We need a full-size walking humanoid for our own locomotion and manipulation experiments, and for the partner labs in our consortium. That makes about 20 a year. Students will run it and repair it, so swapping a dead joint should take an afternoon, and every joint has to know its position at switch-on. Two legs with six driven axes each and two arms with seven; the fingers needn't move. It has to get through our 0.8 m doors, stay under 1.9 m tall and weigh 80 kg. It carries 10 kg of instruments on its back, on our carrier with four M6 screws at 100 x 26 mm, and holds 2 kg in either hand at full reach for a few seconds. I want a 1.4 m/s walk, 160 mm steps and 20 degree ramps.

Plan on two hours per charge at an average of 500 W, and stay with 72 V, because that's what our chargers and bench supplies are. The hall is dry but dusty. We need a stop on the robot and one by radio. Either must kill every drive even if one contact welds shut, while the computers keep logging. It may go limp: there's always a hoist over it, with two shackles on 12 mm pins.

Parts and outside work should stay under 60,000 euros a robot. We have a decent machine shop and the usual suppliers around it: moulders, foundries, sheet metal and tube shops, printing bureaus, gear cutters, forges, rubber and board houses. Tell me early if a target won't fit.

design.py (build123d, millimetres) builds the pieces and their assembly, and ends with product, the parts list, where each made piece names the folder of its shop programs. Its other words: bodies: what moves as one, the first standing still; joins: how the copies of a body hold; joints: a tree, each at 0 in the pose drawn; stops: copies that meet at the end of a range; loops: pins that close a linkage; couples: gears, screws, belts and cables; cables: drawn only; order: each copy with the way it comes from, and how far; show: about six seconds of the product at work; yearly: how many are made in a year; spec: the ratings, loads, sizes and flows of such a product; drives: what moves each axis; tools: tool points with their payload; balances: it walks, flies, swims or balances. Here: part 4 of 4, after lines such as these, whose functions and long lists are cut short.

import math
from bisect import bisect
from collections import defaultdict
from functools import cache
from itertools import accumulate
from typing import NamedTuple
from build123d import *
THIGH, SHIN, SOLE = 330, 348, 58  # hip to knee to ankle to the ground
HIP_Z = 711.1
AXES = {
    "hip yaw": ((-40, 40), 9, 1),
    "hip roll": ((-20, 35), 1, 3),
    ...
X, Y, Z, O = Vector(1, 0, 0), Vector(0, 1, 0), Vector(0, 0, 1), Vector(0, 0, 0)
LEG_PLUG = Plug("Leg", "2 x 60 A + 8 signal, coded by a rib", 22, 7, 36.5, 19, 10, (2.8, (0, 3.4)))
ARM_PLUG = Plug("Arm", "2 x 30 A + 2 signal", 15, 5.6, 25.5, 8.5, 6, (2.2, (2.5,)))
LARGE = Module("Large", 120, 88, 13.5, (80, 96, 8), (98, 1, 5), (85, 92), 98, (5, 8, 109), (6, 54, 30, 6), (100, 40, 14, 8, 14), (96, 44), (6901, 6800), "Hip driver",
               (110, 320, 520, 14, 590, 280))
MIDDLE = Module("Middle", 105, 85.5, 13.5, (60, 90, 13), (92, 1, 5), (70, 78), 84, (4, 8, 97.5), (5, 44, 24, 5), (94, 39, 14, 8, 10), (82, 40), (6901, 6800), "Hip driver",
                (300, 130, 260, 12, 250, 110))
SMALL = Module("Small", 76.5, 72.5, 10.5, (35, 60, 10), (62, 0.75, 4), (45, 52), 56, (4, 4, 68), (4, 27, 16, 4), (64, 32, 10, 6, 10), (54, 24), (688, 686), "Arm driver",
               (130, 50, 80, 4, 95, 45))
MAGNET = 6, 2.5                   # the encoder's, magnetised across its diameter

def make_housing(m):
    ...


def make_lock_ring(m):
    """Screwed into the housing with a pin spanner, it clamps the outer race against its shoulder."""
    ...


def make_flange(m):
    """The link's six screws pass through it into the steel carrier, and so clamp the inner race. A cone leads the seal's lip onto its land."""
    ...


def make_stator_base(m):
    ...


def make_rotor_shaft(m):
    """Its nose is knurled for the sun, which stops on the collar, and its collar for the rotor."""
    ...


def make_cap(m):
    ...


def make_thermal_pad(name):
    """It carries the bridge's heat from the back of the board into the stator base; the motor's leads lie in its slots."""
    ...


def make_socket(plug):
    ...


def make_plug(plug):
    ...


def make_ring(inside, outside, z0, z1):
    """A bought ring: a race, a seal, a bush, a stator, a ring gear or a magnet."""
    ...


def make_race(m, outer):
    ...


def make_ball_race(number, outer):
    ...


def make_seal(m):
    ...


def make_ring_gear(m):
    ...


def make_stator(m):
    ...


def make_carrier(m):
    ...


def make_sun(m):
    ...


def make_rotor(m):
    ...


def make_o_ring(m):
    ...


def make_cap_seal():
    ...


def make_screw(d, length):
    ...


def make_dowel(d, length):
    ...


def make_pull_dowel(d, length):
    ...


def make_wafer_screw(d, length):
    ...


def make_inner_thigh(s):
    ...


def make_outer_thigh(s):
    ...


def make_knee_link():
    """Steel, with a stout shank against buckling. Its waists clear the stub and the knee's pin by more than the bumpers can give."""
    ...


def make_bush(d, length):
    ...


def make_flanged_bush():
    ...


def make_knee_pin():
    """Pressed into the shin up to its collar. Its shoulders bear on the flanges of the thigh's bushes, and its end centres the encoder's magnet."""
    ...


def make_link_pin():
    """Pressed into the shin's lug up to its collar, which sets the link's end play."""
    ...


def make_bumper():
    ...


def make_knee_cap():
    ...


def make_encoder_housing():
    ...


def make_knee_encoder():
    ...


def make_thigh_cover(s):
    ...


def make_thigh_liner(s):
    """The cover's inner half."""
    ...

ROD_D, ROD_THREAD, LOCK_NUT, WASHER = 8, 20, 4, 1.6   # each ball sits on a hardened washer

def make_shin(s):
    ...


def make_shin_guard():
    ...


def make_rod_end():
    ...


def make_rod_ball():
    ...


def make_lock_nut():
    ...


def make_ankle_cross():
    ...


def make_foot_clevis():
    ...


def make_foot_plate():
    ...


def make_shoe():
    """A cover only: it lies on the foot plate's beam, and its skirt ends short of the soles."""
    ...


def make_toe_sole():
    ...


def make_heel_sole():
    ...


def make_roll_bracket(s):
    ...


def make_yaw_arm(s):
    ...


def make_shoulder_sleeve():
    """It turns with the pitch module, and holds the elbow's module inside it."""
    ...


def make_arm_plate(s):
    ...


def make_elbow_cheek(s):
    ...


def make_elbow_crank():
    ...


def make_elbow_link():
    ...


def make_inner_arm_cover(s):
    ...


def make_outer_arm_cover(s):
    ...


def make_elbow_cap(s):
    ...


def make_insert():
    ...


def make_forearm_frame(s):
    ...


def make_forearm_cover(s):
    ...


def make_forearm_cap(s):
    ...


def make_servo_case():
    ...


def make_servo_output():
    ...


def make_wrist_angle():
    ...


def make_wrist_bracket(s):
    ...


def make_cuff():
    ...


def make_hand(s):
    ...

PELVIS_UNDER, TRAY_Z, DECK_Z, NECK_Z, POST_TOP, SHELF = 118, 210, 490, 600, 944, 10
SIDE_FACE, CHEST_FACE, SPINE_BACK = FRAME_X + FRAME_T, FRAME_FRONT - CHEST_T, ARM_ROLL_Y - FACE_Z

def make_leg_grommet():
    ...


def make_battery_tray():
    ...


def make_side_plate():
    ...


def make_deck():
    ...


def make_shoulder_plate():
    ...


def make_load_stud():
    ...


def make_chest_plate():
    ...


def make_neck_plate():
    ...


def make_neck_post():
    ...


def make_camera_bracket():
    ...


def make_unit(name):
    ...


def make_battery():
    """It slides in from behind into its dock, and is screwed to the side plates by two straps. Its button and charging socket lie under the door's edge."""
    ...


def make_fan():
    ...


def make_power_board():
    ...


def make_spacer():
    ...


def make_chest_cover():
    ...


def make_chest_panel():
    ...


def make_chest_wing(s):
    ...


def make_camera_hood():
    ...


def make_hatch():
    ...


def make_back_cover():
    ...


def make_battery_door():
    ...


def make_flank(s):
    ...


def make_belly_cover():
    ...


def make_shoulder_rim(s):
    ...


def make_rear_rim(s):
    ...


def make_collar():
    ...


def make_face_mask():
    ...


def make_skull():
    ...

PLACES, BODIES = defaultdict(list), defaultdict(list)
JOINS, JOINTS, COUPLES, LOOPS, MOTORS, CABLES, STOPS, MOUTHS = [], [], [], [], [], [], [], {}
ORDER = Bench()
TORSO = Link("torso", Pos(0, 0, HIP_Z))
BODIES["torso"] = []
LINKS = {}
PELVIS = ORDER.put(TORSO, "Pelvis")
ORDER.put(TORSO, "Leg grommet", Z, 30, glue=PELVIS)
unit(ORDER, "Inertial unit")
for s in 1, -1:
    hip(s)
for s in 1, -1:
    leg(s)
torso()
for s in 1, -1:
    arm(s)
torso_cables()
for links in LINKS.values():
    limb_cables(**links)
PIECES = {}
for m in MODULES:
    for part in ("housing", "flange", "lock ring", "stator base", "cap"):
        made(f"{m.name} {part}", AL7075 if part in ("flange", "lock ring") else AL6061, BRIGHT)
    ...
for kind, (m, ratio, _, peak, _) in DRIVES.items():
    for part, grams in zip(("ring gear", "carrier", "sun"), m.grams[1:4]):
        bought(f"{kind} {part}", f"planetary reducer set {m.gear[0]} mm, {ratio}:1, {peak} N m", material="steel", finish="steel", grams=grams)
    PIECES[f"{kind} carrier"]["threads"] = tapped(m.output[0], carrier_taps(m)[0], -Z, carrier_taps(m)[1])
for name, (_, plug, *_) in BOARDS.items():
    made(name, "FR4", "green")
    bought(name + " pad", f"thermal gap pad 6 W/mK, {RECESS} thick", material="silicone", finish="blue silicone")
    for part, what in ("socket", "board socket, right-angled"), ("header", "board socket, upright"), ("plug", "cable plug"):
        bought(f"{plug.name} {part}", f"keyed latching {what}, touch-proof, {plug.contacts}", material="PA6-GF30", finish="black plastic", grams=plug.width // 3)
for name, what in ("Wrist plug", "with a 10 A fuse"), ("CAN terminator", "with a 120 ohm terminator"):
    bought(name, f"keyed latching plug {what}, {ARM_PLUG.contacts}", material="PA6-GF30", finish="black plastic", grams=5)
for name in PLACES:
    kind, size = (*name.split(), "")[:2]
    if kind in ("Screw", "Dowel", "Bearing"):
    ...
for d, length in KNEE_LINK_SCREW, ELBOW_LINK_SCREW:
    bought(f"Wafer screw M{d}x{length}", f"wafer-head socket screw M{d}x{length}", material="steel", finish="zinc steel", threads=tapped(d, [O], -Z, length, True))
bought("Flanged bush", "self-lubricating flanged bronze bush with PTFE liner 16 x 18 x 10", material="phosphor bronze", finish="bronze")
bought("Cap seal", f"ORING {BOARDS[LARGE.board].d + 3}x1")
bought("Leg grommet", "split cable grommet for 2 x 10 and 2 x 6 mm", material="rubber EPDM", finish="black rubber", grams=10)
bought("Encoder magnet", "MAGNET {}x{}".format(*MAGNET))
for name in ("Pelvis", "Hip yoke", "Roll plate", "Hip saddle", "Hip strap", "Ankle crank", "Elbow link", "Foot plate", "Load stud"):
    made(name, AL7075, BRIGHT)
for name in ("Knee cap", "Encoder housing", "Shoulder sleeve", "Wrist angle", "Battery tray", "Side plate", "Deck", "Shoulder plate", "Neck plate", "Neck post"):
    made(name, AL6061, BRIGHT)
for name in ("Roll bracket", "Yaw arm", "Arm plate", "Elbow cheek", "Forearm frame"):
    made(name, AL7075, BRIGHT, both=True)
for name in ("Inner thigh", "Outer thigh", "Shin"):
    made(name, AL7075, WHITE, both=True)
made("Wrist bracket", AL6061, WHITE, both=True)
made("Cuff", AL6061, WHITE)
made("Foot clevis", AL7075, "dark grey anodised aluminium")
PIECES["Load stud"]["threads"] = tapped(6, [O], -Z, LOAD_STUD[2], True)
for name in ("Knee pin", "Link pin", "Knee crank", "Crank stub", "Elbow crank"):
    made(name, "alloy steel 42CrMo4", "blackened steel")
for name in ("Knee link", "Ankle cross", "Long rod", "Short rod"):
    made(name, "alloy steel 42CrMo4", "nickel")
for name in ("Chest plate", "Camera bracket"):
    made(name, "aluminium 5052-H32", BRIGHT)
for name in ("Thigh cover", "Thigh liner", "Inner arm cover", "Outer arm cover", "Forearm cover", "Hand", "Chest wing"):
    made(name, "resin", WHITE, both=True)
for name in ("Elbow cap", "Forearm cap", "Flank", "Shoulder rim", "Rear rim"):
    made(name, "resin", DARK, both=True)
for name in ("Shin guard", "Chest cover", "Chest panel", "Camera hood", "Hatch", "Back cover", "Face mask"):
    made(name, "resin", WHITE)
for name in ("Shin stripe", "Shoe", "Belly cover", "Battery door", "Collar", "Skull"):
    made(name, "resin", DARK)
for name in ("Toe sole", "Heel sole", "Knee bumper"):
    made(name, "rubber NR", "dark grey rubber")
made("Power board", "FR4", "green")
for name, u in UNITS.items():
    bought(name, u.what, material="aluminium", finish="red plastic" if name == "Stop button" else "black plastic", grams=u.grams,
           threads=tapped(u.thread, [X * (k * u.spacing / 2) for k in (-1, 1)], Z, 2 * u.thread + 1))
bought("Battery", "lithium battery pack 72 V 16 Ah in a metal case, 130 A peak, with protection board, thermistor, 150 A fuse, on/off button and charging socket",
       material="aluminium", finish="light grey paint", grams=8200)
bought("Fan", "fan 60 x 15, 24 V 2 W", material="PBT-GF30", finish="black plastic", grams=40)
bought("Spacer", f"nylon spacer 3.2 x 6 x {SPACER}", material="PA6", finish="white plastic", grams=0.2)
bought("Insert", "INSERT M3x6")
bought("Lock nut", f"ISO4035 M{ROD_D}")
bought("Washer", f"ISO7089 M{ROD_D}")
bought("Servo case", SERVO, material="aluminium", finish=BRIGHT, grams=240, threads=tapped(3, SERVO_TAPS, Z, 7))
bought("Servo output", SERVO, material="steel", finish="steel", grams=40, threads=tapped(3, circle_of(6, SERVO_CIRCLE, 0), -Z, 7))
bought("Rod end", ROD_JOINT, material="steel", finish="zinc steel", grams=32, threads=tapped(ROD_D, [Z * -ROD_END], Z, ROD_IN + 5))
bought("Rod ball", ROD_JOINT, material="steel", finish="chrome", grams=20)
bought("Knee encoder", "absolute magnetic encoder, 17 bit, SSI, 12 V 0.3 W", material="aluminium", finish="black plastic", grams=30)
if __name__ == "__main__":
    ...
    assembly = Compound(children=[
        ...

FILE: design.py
        *[at * make_shin_guard() for at in PLACES["Shin guard"]],  # Shin guard
        *[at * make_foot_plate() for at in PLACES["Foot plate"]],  # Foot plate
        *[at * make_foot_clevis() for at in PLACES["Foot clevis"]],  # Foot clevis
        *[at * make_shoe() for at in PLACES["Shoe"]],  # Shoe
        *[at * make_toe_sole() for at in PLACES["Toe sole"]],  # Toe sole
        *[at * make_heel_sole() for at in PLACES["Heel sole"]],  # Heel sole
        *[at * make_ankle_cross() for at in PLACES["Ankle cross"]],  # Ankle cross
        *[at * make_knee_pin() for at in PLACES["Knee pin"]],  # Knee pin
        *[at * make_knee_link() for at in PLACES["Knee link"]],  # Knee link
        *[at * make_knee_cap() for at in PLACES["Knee cap"]],  # Knee cap
        *[at * make_encoder_housing() for at in PLACES["Encoder housing"]],  # Encoder housing
        *[at * make_thigh_cover(1) for at in PLACES["Thigh cover left"]],  # Thigh cover left
        *[at * make_thigh_liner(1) for at in PLACES["Thigh liner left"]],  # Thigh liner left
        *[at * make_inner_thigh(-1) for at in PLACES["Inner thigh right"]],  # Inner thigh right
        *[at * make_outer_thigh(-1) for at in PLACES["Outer thigh right"]],  # Outer thigh right
        *[at * make_shin(-1) for at in PLACES["Shin right"]],  # Shin right
        *[at * make_thigh_cover(-1) for at in PLACES["Thigh cover right"]],  # Thigh cover right
        *[at * make_thigh_liner(-1) for at in PLACES["Thigh liner right"]],  # Thigh liner right
        *[at * make_battery_tray() for at in PLACES["Battery tray"]],  # Battery tray
        *[at * make_side_plate() for at in PLACES["Side plate"]],  # Side plate
        *[at * make_deck() for at in PLACES["Deck"]],  # Deck
        *[at * make_shoulder_plate() for at in PLACES["Shoulder plate"]],  # Shoulder plate
        *[at * make_load_stud() for at in PLACES["Load stud"]],  # Load stud
        *[at * make_power_board() for at in PLACES["Power board"]],  # Power board
        *[at * make_neck_plate() for at in PLACES["Neck plate"]],  # Neck plate
        *[at * make_neck_post() for at in PLACES["Neck post"]],  # Neck post
        *[at * make_chest_plate() for at in PLACES["Chest plate"]],  # Chest plate
        *[at * make_camera_bracket() for at in PLACES["Camera bracket"]],  # Camera bracket
        *[at * make_flank(1) for at in PLACES["Flank left"]],  # Flank left
        *[at * make_flank(-1) for at in PLACES["Flank right"]],  # Flank right
        *[at * make_belly_cover() for at in PLACES["Belly cover"]],  # Belly cover
        *[at * make_chest_cover() for at in PLACES["Chest cover"]],  # Chest cover
        *[at * make_chest_panel() for at in PLACES["Chest panel"]],  # Chest panel
        *[at * make_camera_hood() for at in PLACES["Camera hood"]],  # Camera hood
        *[at * make_chest_wing(1) for at in PLACES["Chest wing left"]],  # Chest wing left
        *[at * make_shoulder_rim(1) for at in PLACES["Shoulder rim left"]],  # Shoulder rim left
        *[at * make_chest_wing(-1) for at in PLACES["Chest wing right"]],  # Chest wing right
        *[at * make_shoulder_rim(-1) for at in PLACES["Shoulder rim right"]],  # Shoulder rim right
        *[at * make_hatch() for at in PLACES["Hatch"]],  # Hatch
        *[at * make_back_cover() for at in PLACES["Back cover"]],  # Back cover
        *[at * make_rear_rim(1) for at in PLACES["Rear rim left"]],  # Rear rim left
        *[at * make_rear_rim(-1) for at in PLACES["Rear rim right"]],  # Rear rim right
        *[at * make_battery_door() for at in PLACES["Battery door"]],  # Battery door
        *[at * make_collar() for at in PLACES["Collar"]],  # Collar
        *[at * make_skull() for at in PLACES["Skull"]],  # Skull
        *[at * make_face_mask() for at in PLACES["Face mask"]],  # Face mask
        *[at * make_roll_bracket(1) for at in PLACES["Roll bracket left"]],  # Roll bracket left
        *[at * make_yaw_arm(1) for at in PLACES["Yaw arm left"]],  # Yaw arm left
        *[at * make_shoulder_sleeve() for at in PLACES["Shoulder sleeve"]],  # Shoulder sleeve
        *[at * make_inner_arm_cover(1) for at in PLACES["Inner arm cover left"]],  # Inner arm cover left
        *[at * make_arm_plate(1) for at in PLACES["Arm plate left"]],  # Arm plate left
        *[at * make_elbow_crank() for at in PLACES["Elbow crank"]],  # Elbow crank
        *[at * make_forearm_frame(1) for at in PLACES["Forearm frame left"]],  # Forearm frame left
        *[at * make_forearm_cover(1) for at in PLACES["Forearm cover left"]],  # Forearm cover left
        *[at * make_forearm_cap(1) for at in PLACES["Forearm cap left"]],  # Forearm cap left
        *[at * make_wrist_angle() for at in PLACES["Wrist angle"]],  # Wrist angle
        *[at * make_wrist_bracket(1) for at in PLACES["Wrist bracket left"]],  # Wrist bracket left
        *[at * make_cuff() for at in PLACES["Cuff"]],  # Cuff
        *[at * make_hand(1) for at in PLACES["Hand left"]],  # Hand left
        *[at * make_elbow_link() for at in PLACES["Elbow link"]],  # Elbow link
        *[at * make_elbow_cheek(1) for at in PLACES["Elbow cheek left"]],  # Elbow cheek left
        *[at * make_outer_arm_cover(1) for at in PLACES["Outer arm cover left"]],  # Outer arm cover left
        *[at * make_elbow_cap(1) for at in PLACES["Elbow cap left"]],  # Elbow cap left
        *[at * make_roll_bracket(-1) for at in PLACES["Roll bracket right"]],  # Roll bracket right
        *[at * make_yaw_arm(-1) for at in PLACES["Yaw arm right"]],  # Yaw arm right
        *[at * make_inner_arm_cover(-1) for at in PLACES["Inner arm cover right"]],  # Inner arm cover right
        *[at * make_arm_plate(-1) for at in PLACES["Arm plate right"]],  # Arm plate right
        *[at * make_forearm_frame(-1) for at in PLACES["Forearm frame right"]],  # Forearm frame right
        *[at * make_forearm_cover(-1) for at in PLACES["Forearm cover right"]],  # Forearm cover right
        *[at * make_forearm_cap(-1) for at in PLACES["Forearm cap right"]],  # Forearm cap right
        *[at * make_wrist_bracket(-1) for at in PLACES["Wrist bracket right"]],  # Wrist bracket right
        *[at * make_hand(-1) for at in PLACES["Hand right"]],  # Hand right
        *[at * make_elbow_cheek(-1) for at in PLACES["Elbow cheek right"]],  # Elbow cheek right
        *[at * make_outer_arm_cover(-1) for at in PLACES["Outer arm cover right"]],  # Outer arm cover right
        *[at * make_elbow_cap(-1) for at in PLACES["Elbow cap right"]],  # Elbow cap right
        *[at * make_cap(LARGE) for at in PLACES["Large cap"]],  # Large cap
        *[at * make_flange(LARGE) for at in PLACES["Large flange"]],  # Large flange
        *[at * make_housing(LARGE) for at in PLACES["Large housing"]],  # Large housing
        *[at * make_rotor_shaft(LARGE) for at in PLACES["Large rotor shaft"]],  # Large rotor shaft
        *[at * make_stator_base(LARGE) for at in PLACES["Large stator base"]],  # Large stator base
        *[at * make_cap(MIDDLE) for at in PLACES["Middle cap"]],  # Middle cap
        *[at * make_flange(MIDDLE) for at in PLACES["Middle flange"]],  # Middle flange
        *[at * make_housing(MIDDLE) for at in PLACES["Middle housing"]],  # Middle housing
        *[at * make_rotor_shaft(MIDDLE) for at in PLACES["Middle rotor shaft"]],  # Middle rotor shaft
        *[at * make_stator_base(MIDDLE) for at in PLACES["Middle stator base"]],  # Middle stator base
        *[at * make_cap(SMALL) for at in PLACES["Small cap"]],  # Small cap
        *[at * make_flange(SMALL) for at in PLACES["Small flange"]],  # Small flange
        *[at * make_housing(SMALL) for at in PLACES["Small housing"]],  # Small housing
        *[at * make_rotor_shaft(SMALL) for at in PLACES["Small rotor shaft"]],  # Small rotor shaft
        *[at * make_stator_base(SMALL) for at in PLACES["Small stator base"]],  # Small stator base
        *[at * make_leg_grommet() for at in PLACES["Leg grommet"]],  # Leg grommet
        *[at * make_unit("Inertial unit") for at in PLACES["Inertial unit"]],  # Inertial unit
        *[at * make_ring(0, MAGNET[0], 0, MAGNET[1]) for at in PLACES["Encoder magnet"]],  # Encoder magnet
        *[at * make_cap_seal() for at in PLACES["Cap seal"]],  # Cap seal
        *[at * make_flanged_bush() for at in PLACES["Flanged bush"]],  # Flanged bush
        *[at * make_ring_gear(SMALL) for at in PLACES["Ankle ring gear"]],  # Ankle ring gear
        *[at * make_carrier(SMALL) for at in PLACES["Ankle carrier"]],  # Ankle carrier
        *[at * make_sun(SMALL) for at in PLACES["Ankle sun"]],  # Ankle sun
        *[at * make_lock_nut() for at in PLACES["Lock nut"]],  # Lock nut
        *[at * make_rod_end() for at in PLACES["Rod end"]],  # Rod end
        *[at * make_rod_ball() for at in PLACES["Rod ball"]],  # Rod ball
        *[at * make_wafer_screw(8, 10) for at in PLACES["Wafer screw M8x10"]],  # Wafer screw M8x10
        *[at * make_knee_encoder() for at in PLACES["Knee encoder"]],  # Knee encoder
        *[at * make_unit("Stop button") for at in PLACES["Stop button"]],  # Stop button
        *[at * make_fan() for at in PLACES["Fan"]],  # Fan
        *[at * make_spacer() for at in PLACES["Spacer"]],  # Spacer
        *[at * make_unit("Motion computer") for at in PLACES["Motion computer"]],  # Motion computer
        *[at * make_unit("Vision computer") for at in PLACES["Vision computer"]],  # Vision computer
        *[at * make_unit("Converter") for at in PLACES["Converter"]],  # Converter
        *[at * make_unit("Contactor") for at in PLACES["Contactor"]],  # Contactor
        *[at * make_unit("Logic supply") for at in PLACES["Logic supply"]],  # Logic supply
        *[at * make_unit("Stop receiver") for at in PLACES["Stop receiver"]],  # Stop receiver
        *[at * make_unit("Depth camera") for at in PLACES["Depth camera"]],  # Depth camera
        *[at * make_battery() for at in PLACES["Battery"]],  # Battery
        *[at * make_servo_case() for at in PLACES["Servo case"]],  # Servo case
        *[at * make_servo_output() for at in PLACES["Servo output"]],  # Servo output
        *[at * make_wafer_screw(4, 6) for at in PLACES["Wafer screw M4x6"]],  # Wafer screw M4x6
        *[at * make_insert() for at in PLACES["Insert"]],  # Insert
        *[at * make_o_ring(LARGE) for at in PLACES["Large O-ring"]],  # Large O-ring
        *[at * make_carrier(LARGE) for at in PLACES["Large carrier"]],  # Large carrier
        *[at * make_race(LARGE, False) for at in PLACES["Large inner race"]],  # Large inner race
        *[at * make_race(LARGE, True) for at in PLACES["Large outer race"]],  # Large outer race
        *[at * make_ring_gear(LARGE) for at in PLACES["Large ring gear"]],  # Large ring gear
        *[at * make_rotor(LARGE) for at in PLACES["Large rotor"]],  # Large rotor
        *[at * make_seal(LARGE) for at in PLACES["Large seal"]],  # Large seal
        *[at * make_stator(LARGE) for at in PLACES["Large stator"]],  # Large stator
        *[at * make_sun(LARGE) for at in PLACES["Large sun"]],  # Large sun
        *[at * make_o_ring(MIDDLE) for at in PLACES["Middle O-ring"]],  # Middle O-ring
        *[at * make_carrier(MIDDLE) for at in PLACES["Middle carrier"]],  # Middle carrier
        *[at * make_race(MIDDLE, False) for at in PLACES["Middle inner race"]],  # Middle inner race
        *[at * make_race(MIDDLE, True) for at in PLACES["Middle outer race"]],  # Middle outer race
        *[at * make_ring_gear(MIDDLE) for at in PLACES["Middle ring gear"]],  # Middle ring gear
        *[at * make_rotor(MIDDLE) for at in PLACES["Middle rotor"]],  # Middle rotor
        *[at * make_seal(MIDDLE) for at in PLACES["Middle seal"]],  # Middle seal
        *[at * make_stator(MIDDLE) for at in PLACES["Middle stator"]],  # Middle stator
        *[at * make_sun(MIDDLE) for at in PLACES["Middle sun"]],  # Middle sun
        *[at * make_carrier(SMALL) for at in PLACES["Small carrier"]],  # Small carrier
        *[at * make_race(SMALL, False) for at in PLACES["Small inner race"]],  # Small inner race
        *[at * make_race(SMALL, True) for at in PLACES["Small outer race"]],  # Small outer race
        *[at * make_ring_gear(SMALL) for at in PLACES["Small ring gear"]],  # Small ring gear
        *[at * make_rotor(SMALL) for at in PLACES["Small rotor"]],  # Small rotor
        *[at * make_seal(SMALL) for at in PLACES["Small seal"]],  # Small seal
        *[at * make_stator(SMALL) for at in PLACES["Small stator"]],  # Small stator
        *[at * make_sun(SMALL) for at in PLACES["Small sun"]],  # Small sun
        *[at * make_ball_race(6800, False) for at in PLACES["Bearing 6800 inner"]],  # Bearing 6800 inner
        *[at * make_ball_race(6800, True) for at in PLACES["Bearing 6800 outer"]],  # Bearing 6800 outer
        *[at * make_ball_race(686, False) for at in PLACES["Bearing 686 inner"]],  # Bearing 686 inner
        *[at * make_ball_race(686, True) for at in PLACES["Bearing 686 outer"]],  # Bearing 686 outer
        *[at * make_ball_race(688, False) for at in PLACES["Bearing 688 inner"]],  # Bearing 688 inner
        *[at * make_ball_race(688, True) for at in PLACES["Bearing 688 outer"]],  # Bearing 688 outer
        *[at * make_ball_race(6901, False) for at in PLACES["Bearing 6901 inner"]],  # Bearing 6901 inner
        *[at * make_ball_race(6901, True) for at in PLACES["Bearing 6901 outer"]],  # Bearing 6901 outer
        *[at * make_bush(10, 7) for at in PLACES["Bush 10x7"]],  # Bush 10x7
        *[at * make_bush(12, 12) for at in PLACES["Bush 12x12"]],  # Bush 12x12
        *[at * make_bush(12, 8) for at in PLACES["Bush 12x8"]],  # Bush 12x8
        *[at * make_bush(16, 10) for at in PLACES["Bush 16x10"]],  # Bush 16x10
        *[at * make_bush(8, 8) for at in PLACES["Bush 8x8"]],  # Bush 8x8
        *[at * make_lock_ring(LARGE) for at in PLACES["Large lock ring"]],  # Large lock ring
        *[at * make_lock_ring(MIDDLE) for at in PLACES["Middle lock ring"]],  # Middle lock ring
        *[at * make_lock_ring(SMALL) for at in PLACES["Small lock ring"]],  # Small lock ring
        *[at * make_link_pin() for at in PLACES["Link pin"]],  # Link pin
        *[at * make_bumper() for at in PLACES["Knee bumper"]],  # Knee bumper
        *[at * make_thermal_pad("Hip driver") for at in PLACES["Hip driver pad"]],  # Hip driver pad
        *[at * make_thermal_pad("Arm driver") for at in PLACES["Arm driver pad"]],  # Arm driver pad
        *[at * make_socket(LEG_PLUG) for at in PLACES["Leg socket"]],  # Leg socket
        *[at * make_socket(LEG_PLUG) for at in PLACES["Leg header"]],  # Leg header
        *[at * make_plug(LEG_PLUG) for at in PLACES["Leg plug"]],  # Leg plug
        *[at * make_socket(ARM_PLUG) for at in PLACES["Arm socket"]],  # Arm socket
        *[at * make_socket(ARM_PLUG) for at in PLACES["Arm header"]],  # Arm header
        *[at * make_plug(ARM_PLUG) for at in PLACES["Arm plug"]],  # Arm plug
        *[at * make_plug(ARM_PLUG) for at in PLACES["Wrist plug"]],  # Wrist plug
        *[at * make_plug(ARM_PLUG) for at in PLACES["CAN terminator"]],  # CAN terminator
        *[at * make_unit("Brake resistor") for at in PLACES["Brake resistor"]],  # Brake resistor
        *[at * make_unit("Battery dock") for at in PLACES["Battery dock"]],  # Battery dock
        *[at * make_ring(ROD_D + 0.4, 2 * ROD_D, 0, WASHER) for at in PLACES["Washer"]],  # Washer
        *[at * make_pull_dowel(4, 10) for at in PLACES["Pull dowel 4x10"]],  # Pull dowel 4x10
        *[at * make_pull_dowel(5, 10) for at in PLACES["Pull dowel 5x10"]],  # Pull dowel 5x10
        *[at * make_pull_dowel(6, 14) for at in PLACES["Pull dowel 6x14"]],  # Pull dowel 6x14
        *[at * make_pull_dowel(8, 20) for at in PLACES["Pull dowel 8x20"]],  # Pull dowel 8x20
        *[at * make_pull_dowel(12, 24) for at in PLACES["Pull dowel 12x24"]],  # Pull dowel 12x24
        *[at * make_dowel(4, 12) for at in PLACES["Dowel 4x12"]],  # Dowel 4x12
        *[at * make_dowel(5, 12) for at in PLACES["Dowel 5x12"]],  # Dowel 5x12
        *[at * make_dowel(6, 12) for at in PLACES["Dowel 6x12"]],  # Dowel 6x12
        *[at * make_dowel(8, 28) for at in PLACES["Dowel 8x28"]],  # Dowel 8x28
        *[at * make_dowel(10, 16) for at in PLACES["Dowel 10x16"]],  # Dowel 10x16
        *[at * make_dowel(10, 45) for at in PLACES["Dowel 10x45"]],  # Dowel 10x45
        *[at * make_dowel(12, 50) for at in PLACES["Dowel 12x50"]],  # Dowel 12x50
        *[at * make_screw(2.5, 6) for at in PLACES["Screw M2.5x6"]],  # Screw M2.5x6
        *[at * make_screw(2.5, 10) for at in PLACES["Screw M2.5x10"]],  # Screw M2.5x10
        *[at * make_screw(3, 6) for at in PLACES["Screw M3x6"]],  # Screw M3x6
        *[at * make_screw(3, 8) for at in PLACES["Screw M3x8"]],  # Screw M3x8
        *[at * make_screw(3, 12) for at in PLACES["Screw M3x12"]],  # Screw M3x12
        *[at * make_screw(3, 16) for at in PLACES["Screw M3x16"]],  # Screw M3x16
        *[at * make_screw(3, 20) for at in PLACES["Screw M3x20"]],  # Screw M3x20
        *[at * make_screw(3, 25) for at in PLACES["Screw M3x25"]],  # Screw M3x25
        *[at * make_screw(3, 30) for at in PLACES["Screw M3x30"]],  # Screw M3x30
        *[at * make_screw(4, 6) for at in PLACES["Screw M4x6"]],  # Screw M4x6
        *[at * make_screw(4, 10) for at in PLACES["Screw M4x10"]],  # Screw M4x10
        *[at * make_screw(4, 12) for at in PLACES["Screw M4x12"]],  # Screw M4x12
        *[at * make_screw(4, 16) for at in PLACES["Screw M4x16"]],  # Screw M4x16
        *[at * make_screw(4, 25) for at in PLACES["Screw M4x25"]],  # Screw M4x25
        *[at * make_screw(4, 30) for at in PLACES["Screw M4x30"]],  # Screw M4x30
        *[at * make_screw(5, 10) for at in PLACES["Screw M5x10"]],  # Screw M5x10
        *[at * make_screw(5, 12) for at in PLACES["Screw M5x12"]],  # Screw M5x12
        *[at * make_screw(5, 16) for at in PLACES["Screw M5x16"]],  # Screw M5x16
        *[at * make_screw(5, 20) for at in PLACES["Screw M5x20"]],  # Screw M5x20
        *[at * make_screw(5, 30) for at in PLACES["Screw M5x30"]],  # Screw M5x30
        *[at * make_screw(5, 35) for at in PLACES["Screw M5x35"]],  # Screw M5x35
        *[at * make_screw(6, 16) for at in PLACES["Screw M6x16"]],  # Screw M6x16
        *[at * make_screw(6, 20) for at in PLACES["Screw M6x20"]],  # Screw M6x20
        *[at * make_screw(6, 25) for at in PLACES["Screw M6x25"]],  # Screw M6x25
        *[at * make_screw(8, 25) for at in PLACES["Screw M8x25"]],  # Screw M8x25
        *[at * make_screw(8, 30) for at in PLACES["Screw M8x30"]],  # Screw M8x30
    ])


def stance(side, forward, lift, swing, **more):
    """One side's axes with its sole level, so far ahead of the hip and over the ground, and its arm swung forward."""
    drop = HIP_Z - SOLE - lift
    knee = math.acos((forward ** 2 + drop ** 2 - THIGH ** 2 - SHIN ** 2) / (2 * THIGH * SHIN))
    pitch = math.atan2(forward, drop) + math.atan2(SHIN * math.sin(knee), THIGH + SHIN * math.cos(knee))
    angles = {"hip pitch": math.degrees(pitch), "knee": math.degrees(knee), "ankle pitch": math.degrees(knee - pitch), "shoulder roll": 10, "shoulder pitch": swing,
              "elbow": 30 + swing / 2, **{name.replace("_", " "): v for name, v in more.items()}}
    return {f"{name} {side}": round(angles.get(name, 0) - AXES[name][1 if side == "left" else 2], 1) for name in AXES}


def step(lifted, planted):
    return [{"move": stance(lifted, 110, 180, -5, hip_roll=8, hip_yaw=10, ankle_roll=8) | stance(planted, 0, 4, 5), "seconds": 0.7},
            {"move": stance(lifted, 120, 4, -25) | stance(planted, -120, 4, 30), "seconds": 0.6}]


REACH = dict(shoulder_pitch=70, elbow=50, shoulder_yaw=-10, forearm_roll=70, wrist_yaw=-20, wrist_pitch=30)
WAVE = dict(shoulder_roll=45, shoulder_yaw=45, shoulder_pitch=80, elbow=95, forearm_roll=-50, wrist_yaw=20, wrist_pitch=-30)
SHOW = [{"move": stance("left", -120, 8, 30) | stance("right", 120, 4, -25), "seconds": 0.7}, *step("left", "right"), *step("right", "left"),
        {"move": stance("left", 0, 4, 0, **REACH) | stance("right", 0, 4, 0, **REACH), "seconds": 1},
        {"move": stance("left", 0, 4, 0) | stance("right", 0, 4, 0, **WAVE), "seconds": 1},
        {"move": dict.fromkeys(stance("left", 0, 0, 0) | stance("right", 0, 0, 0), 0), "seconds": 1}]

product = {
    "name": "Humanoid robot",
    "yearly": 20,
    "pieces": PIECES,
    "bodies": BODIES,
    # Screws, lock rings, load studs and rod ends go in with threadlocker. Resin doesn't melt, so the inserts are glued.
    # Each ring gear is shrunk in and keyed by two dowels; each carrier is pressed into the inner race and pinned to the flange.
    # A plug grips in its socket, and has a latch as well
    "joins": JOINS,
    # The ranges are those of the drives. The controller narrows them where links would meet: both feet turned out by 19 in all, a thigh both
    # lifted and spread, an ankle at the ends of both axes, a hand at the thigh, an arm raised past 84 or turned out past 78
    "joints": JOINTS,
    "stops": STOPS,
    "loops": LOOPS,
    "couples": COUPLES,
    # Both drives of an ankle work both of its axes. Each is listed on one, with the torque at its crank.
    # The shoulder's are listed with their full peak, but their drivers must be set to 40 N m, or the arm plate could slip on its sleeve
    "drives": MOTORS,
    "balances": True,
    "tools": [{"on": "Shoulder plate-1", "at": list(TORSO.point((0, SPINE_BACK, DECK_Z))), "payload_kg": 10},
              *({"on": links["hand"].named("Hand") + "-1", "at": list(links["hand"].point(Z * -150)), "payload_kg": 2} for links in LINKS.values())],
    # Rails
    #   Battery, 72 V (84 V full), 130 A peak, with its own fuse, button and charging socket: from the dock through both contactors to the power board's bus.
    #     A chopper on the board switches the brake resistor in at 88 V, so that what the drives feed back has a way out while the contactors are open.
    #   Legs, 72 V, a 60 A fuse each, with EtherCAT: leg cable to the hip drivers of yaw, roll, pitch and knee, from one to the next.
    #     A large drive takes 18 A at rated torque and 53 A at peak; the controller shares 120 A between the legs.
    #   Drives, 24 V, 50 A from the converter on the bus, a 25 A fuse and a CAN line for each limb, with 120 ohm at both ends: ankle cable to the arm drivers
    #     of the lower and upper ankle modules; arm cable to those of roll, yaw, pitch and elbow, and on through a 10 A fuse to the three wrist servos.
    #   Logic, 24 V, 6 A from the logic supply on the dock's tap, with a 7 A fuse: both computers, both fans, the stop receiver.
    # Each driver feeds its motor by three leads through the stator base and measures all three currents. Two chips read the magnet on the rotor shaft:
    #   one its angle, the other its turns, of which it keeps 46 without power. So every joint knows its place when it is switched on.
    # The knee's driver feeds and reads the knee encoder (12 V) at its second socket. The motion computer does so for the inertial unit, the vision computer for the camera.
    # Stop: both contacts of the button go to the receiver's safety relay, whose two channels each feed one contactor and read its mirror contact.
    #   It drops the bus, and with it all drives, tells the motion computer, and stays open until it is reset; the computers stay on.
    "cables": CABLES,
    "order": ORDER,
    "show": SHOW,
    "spec": {"grams": 80000, "volts": 72, "watts": 500, "run_hours": 2},
}
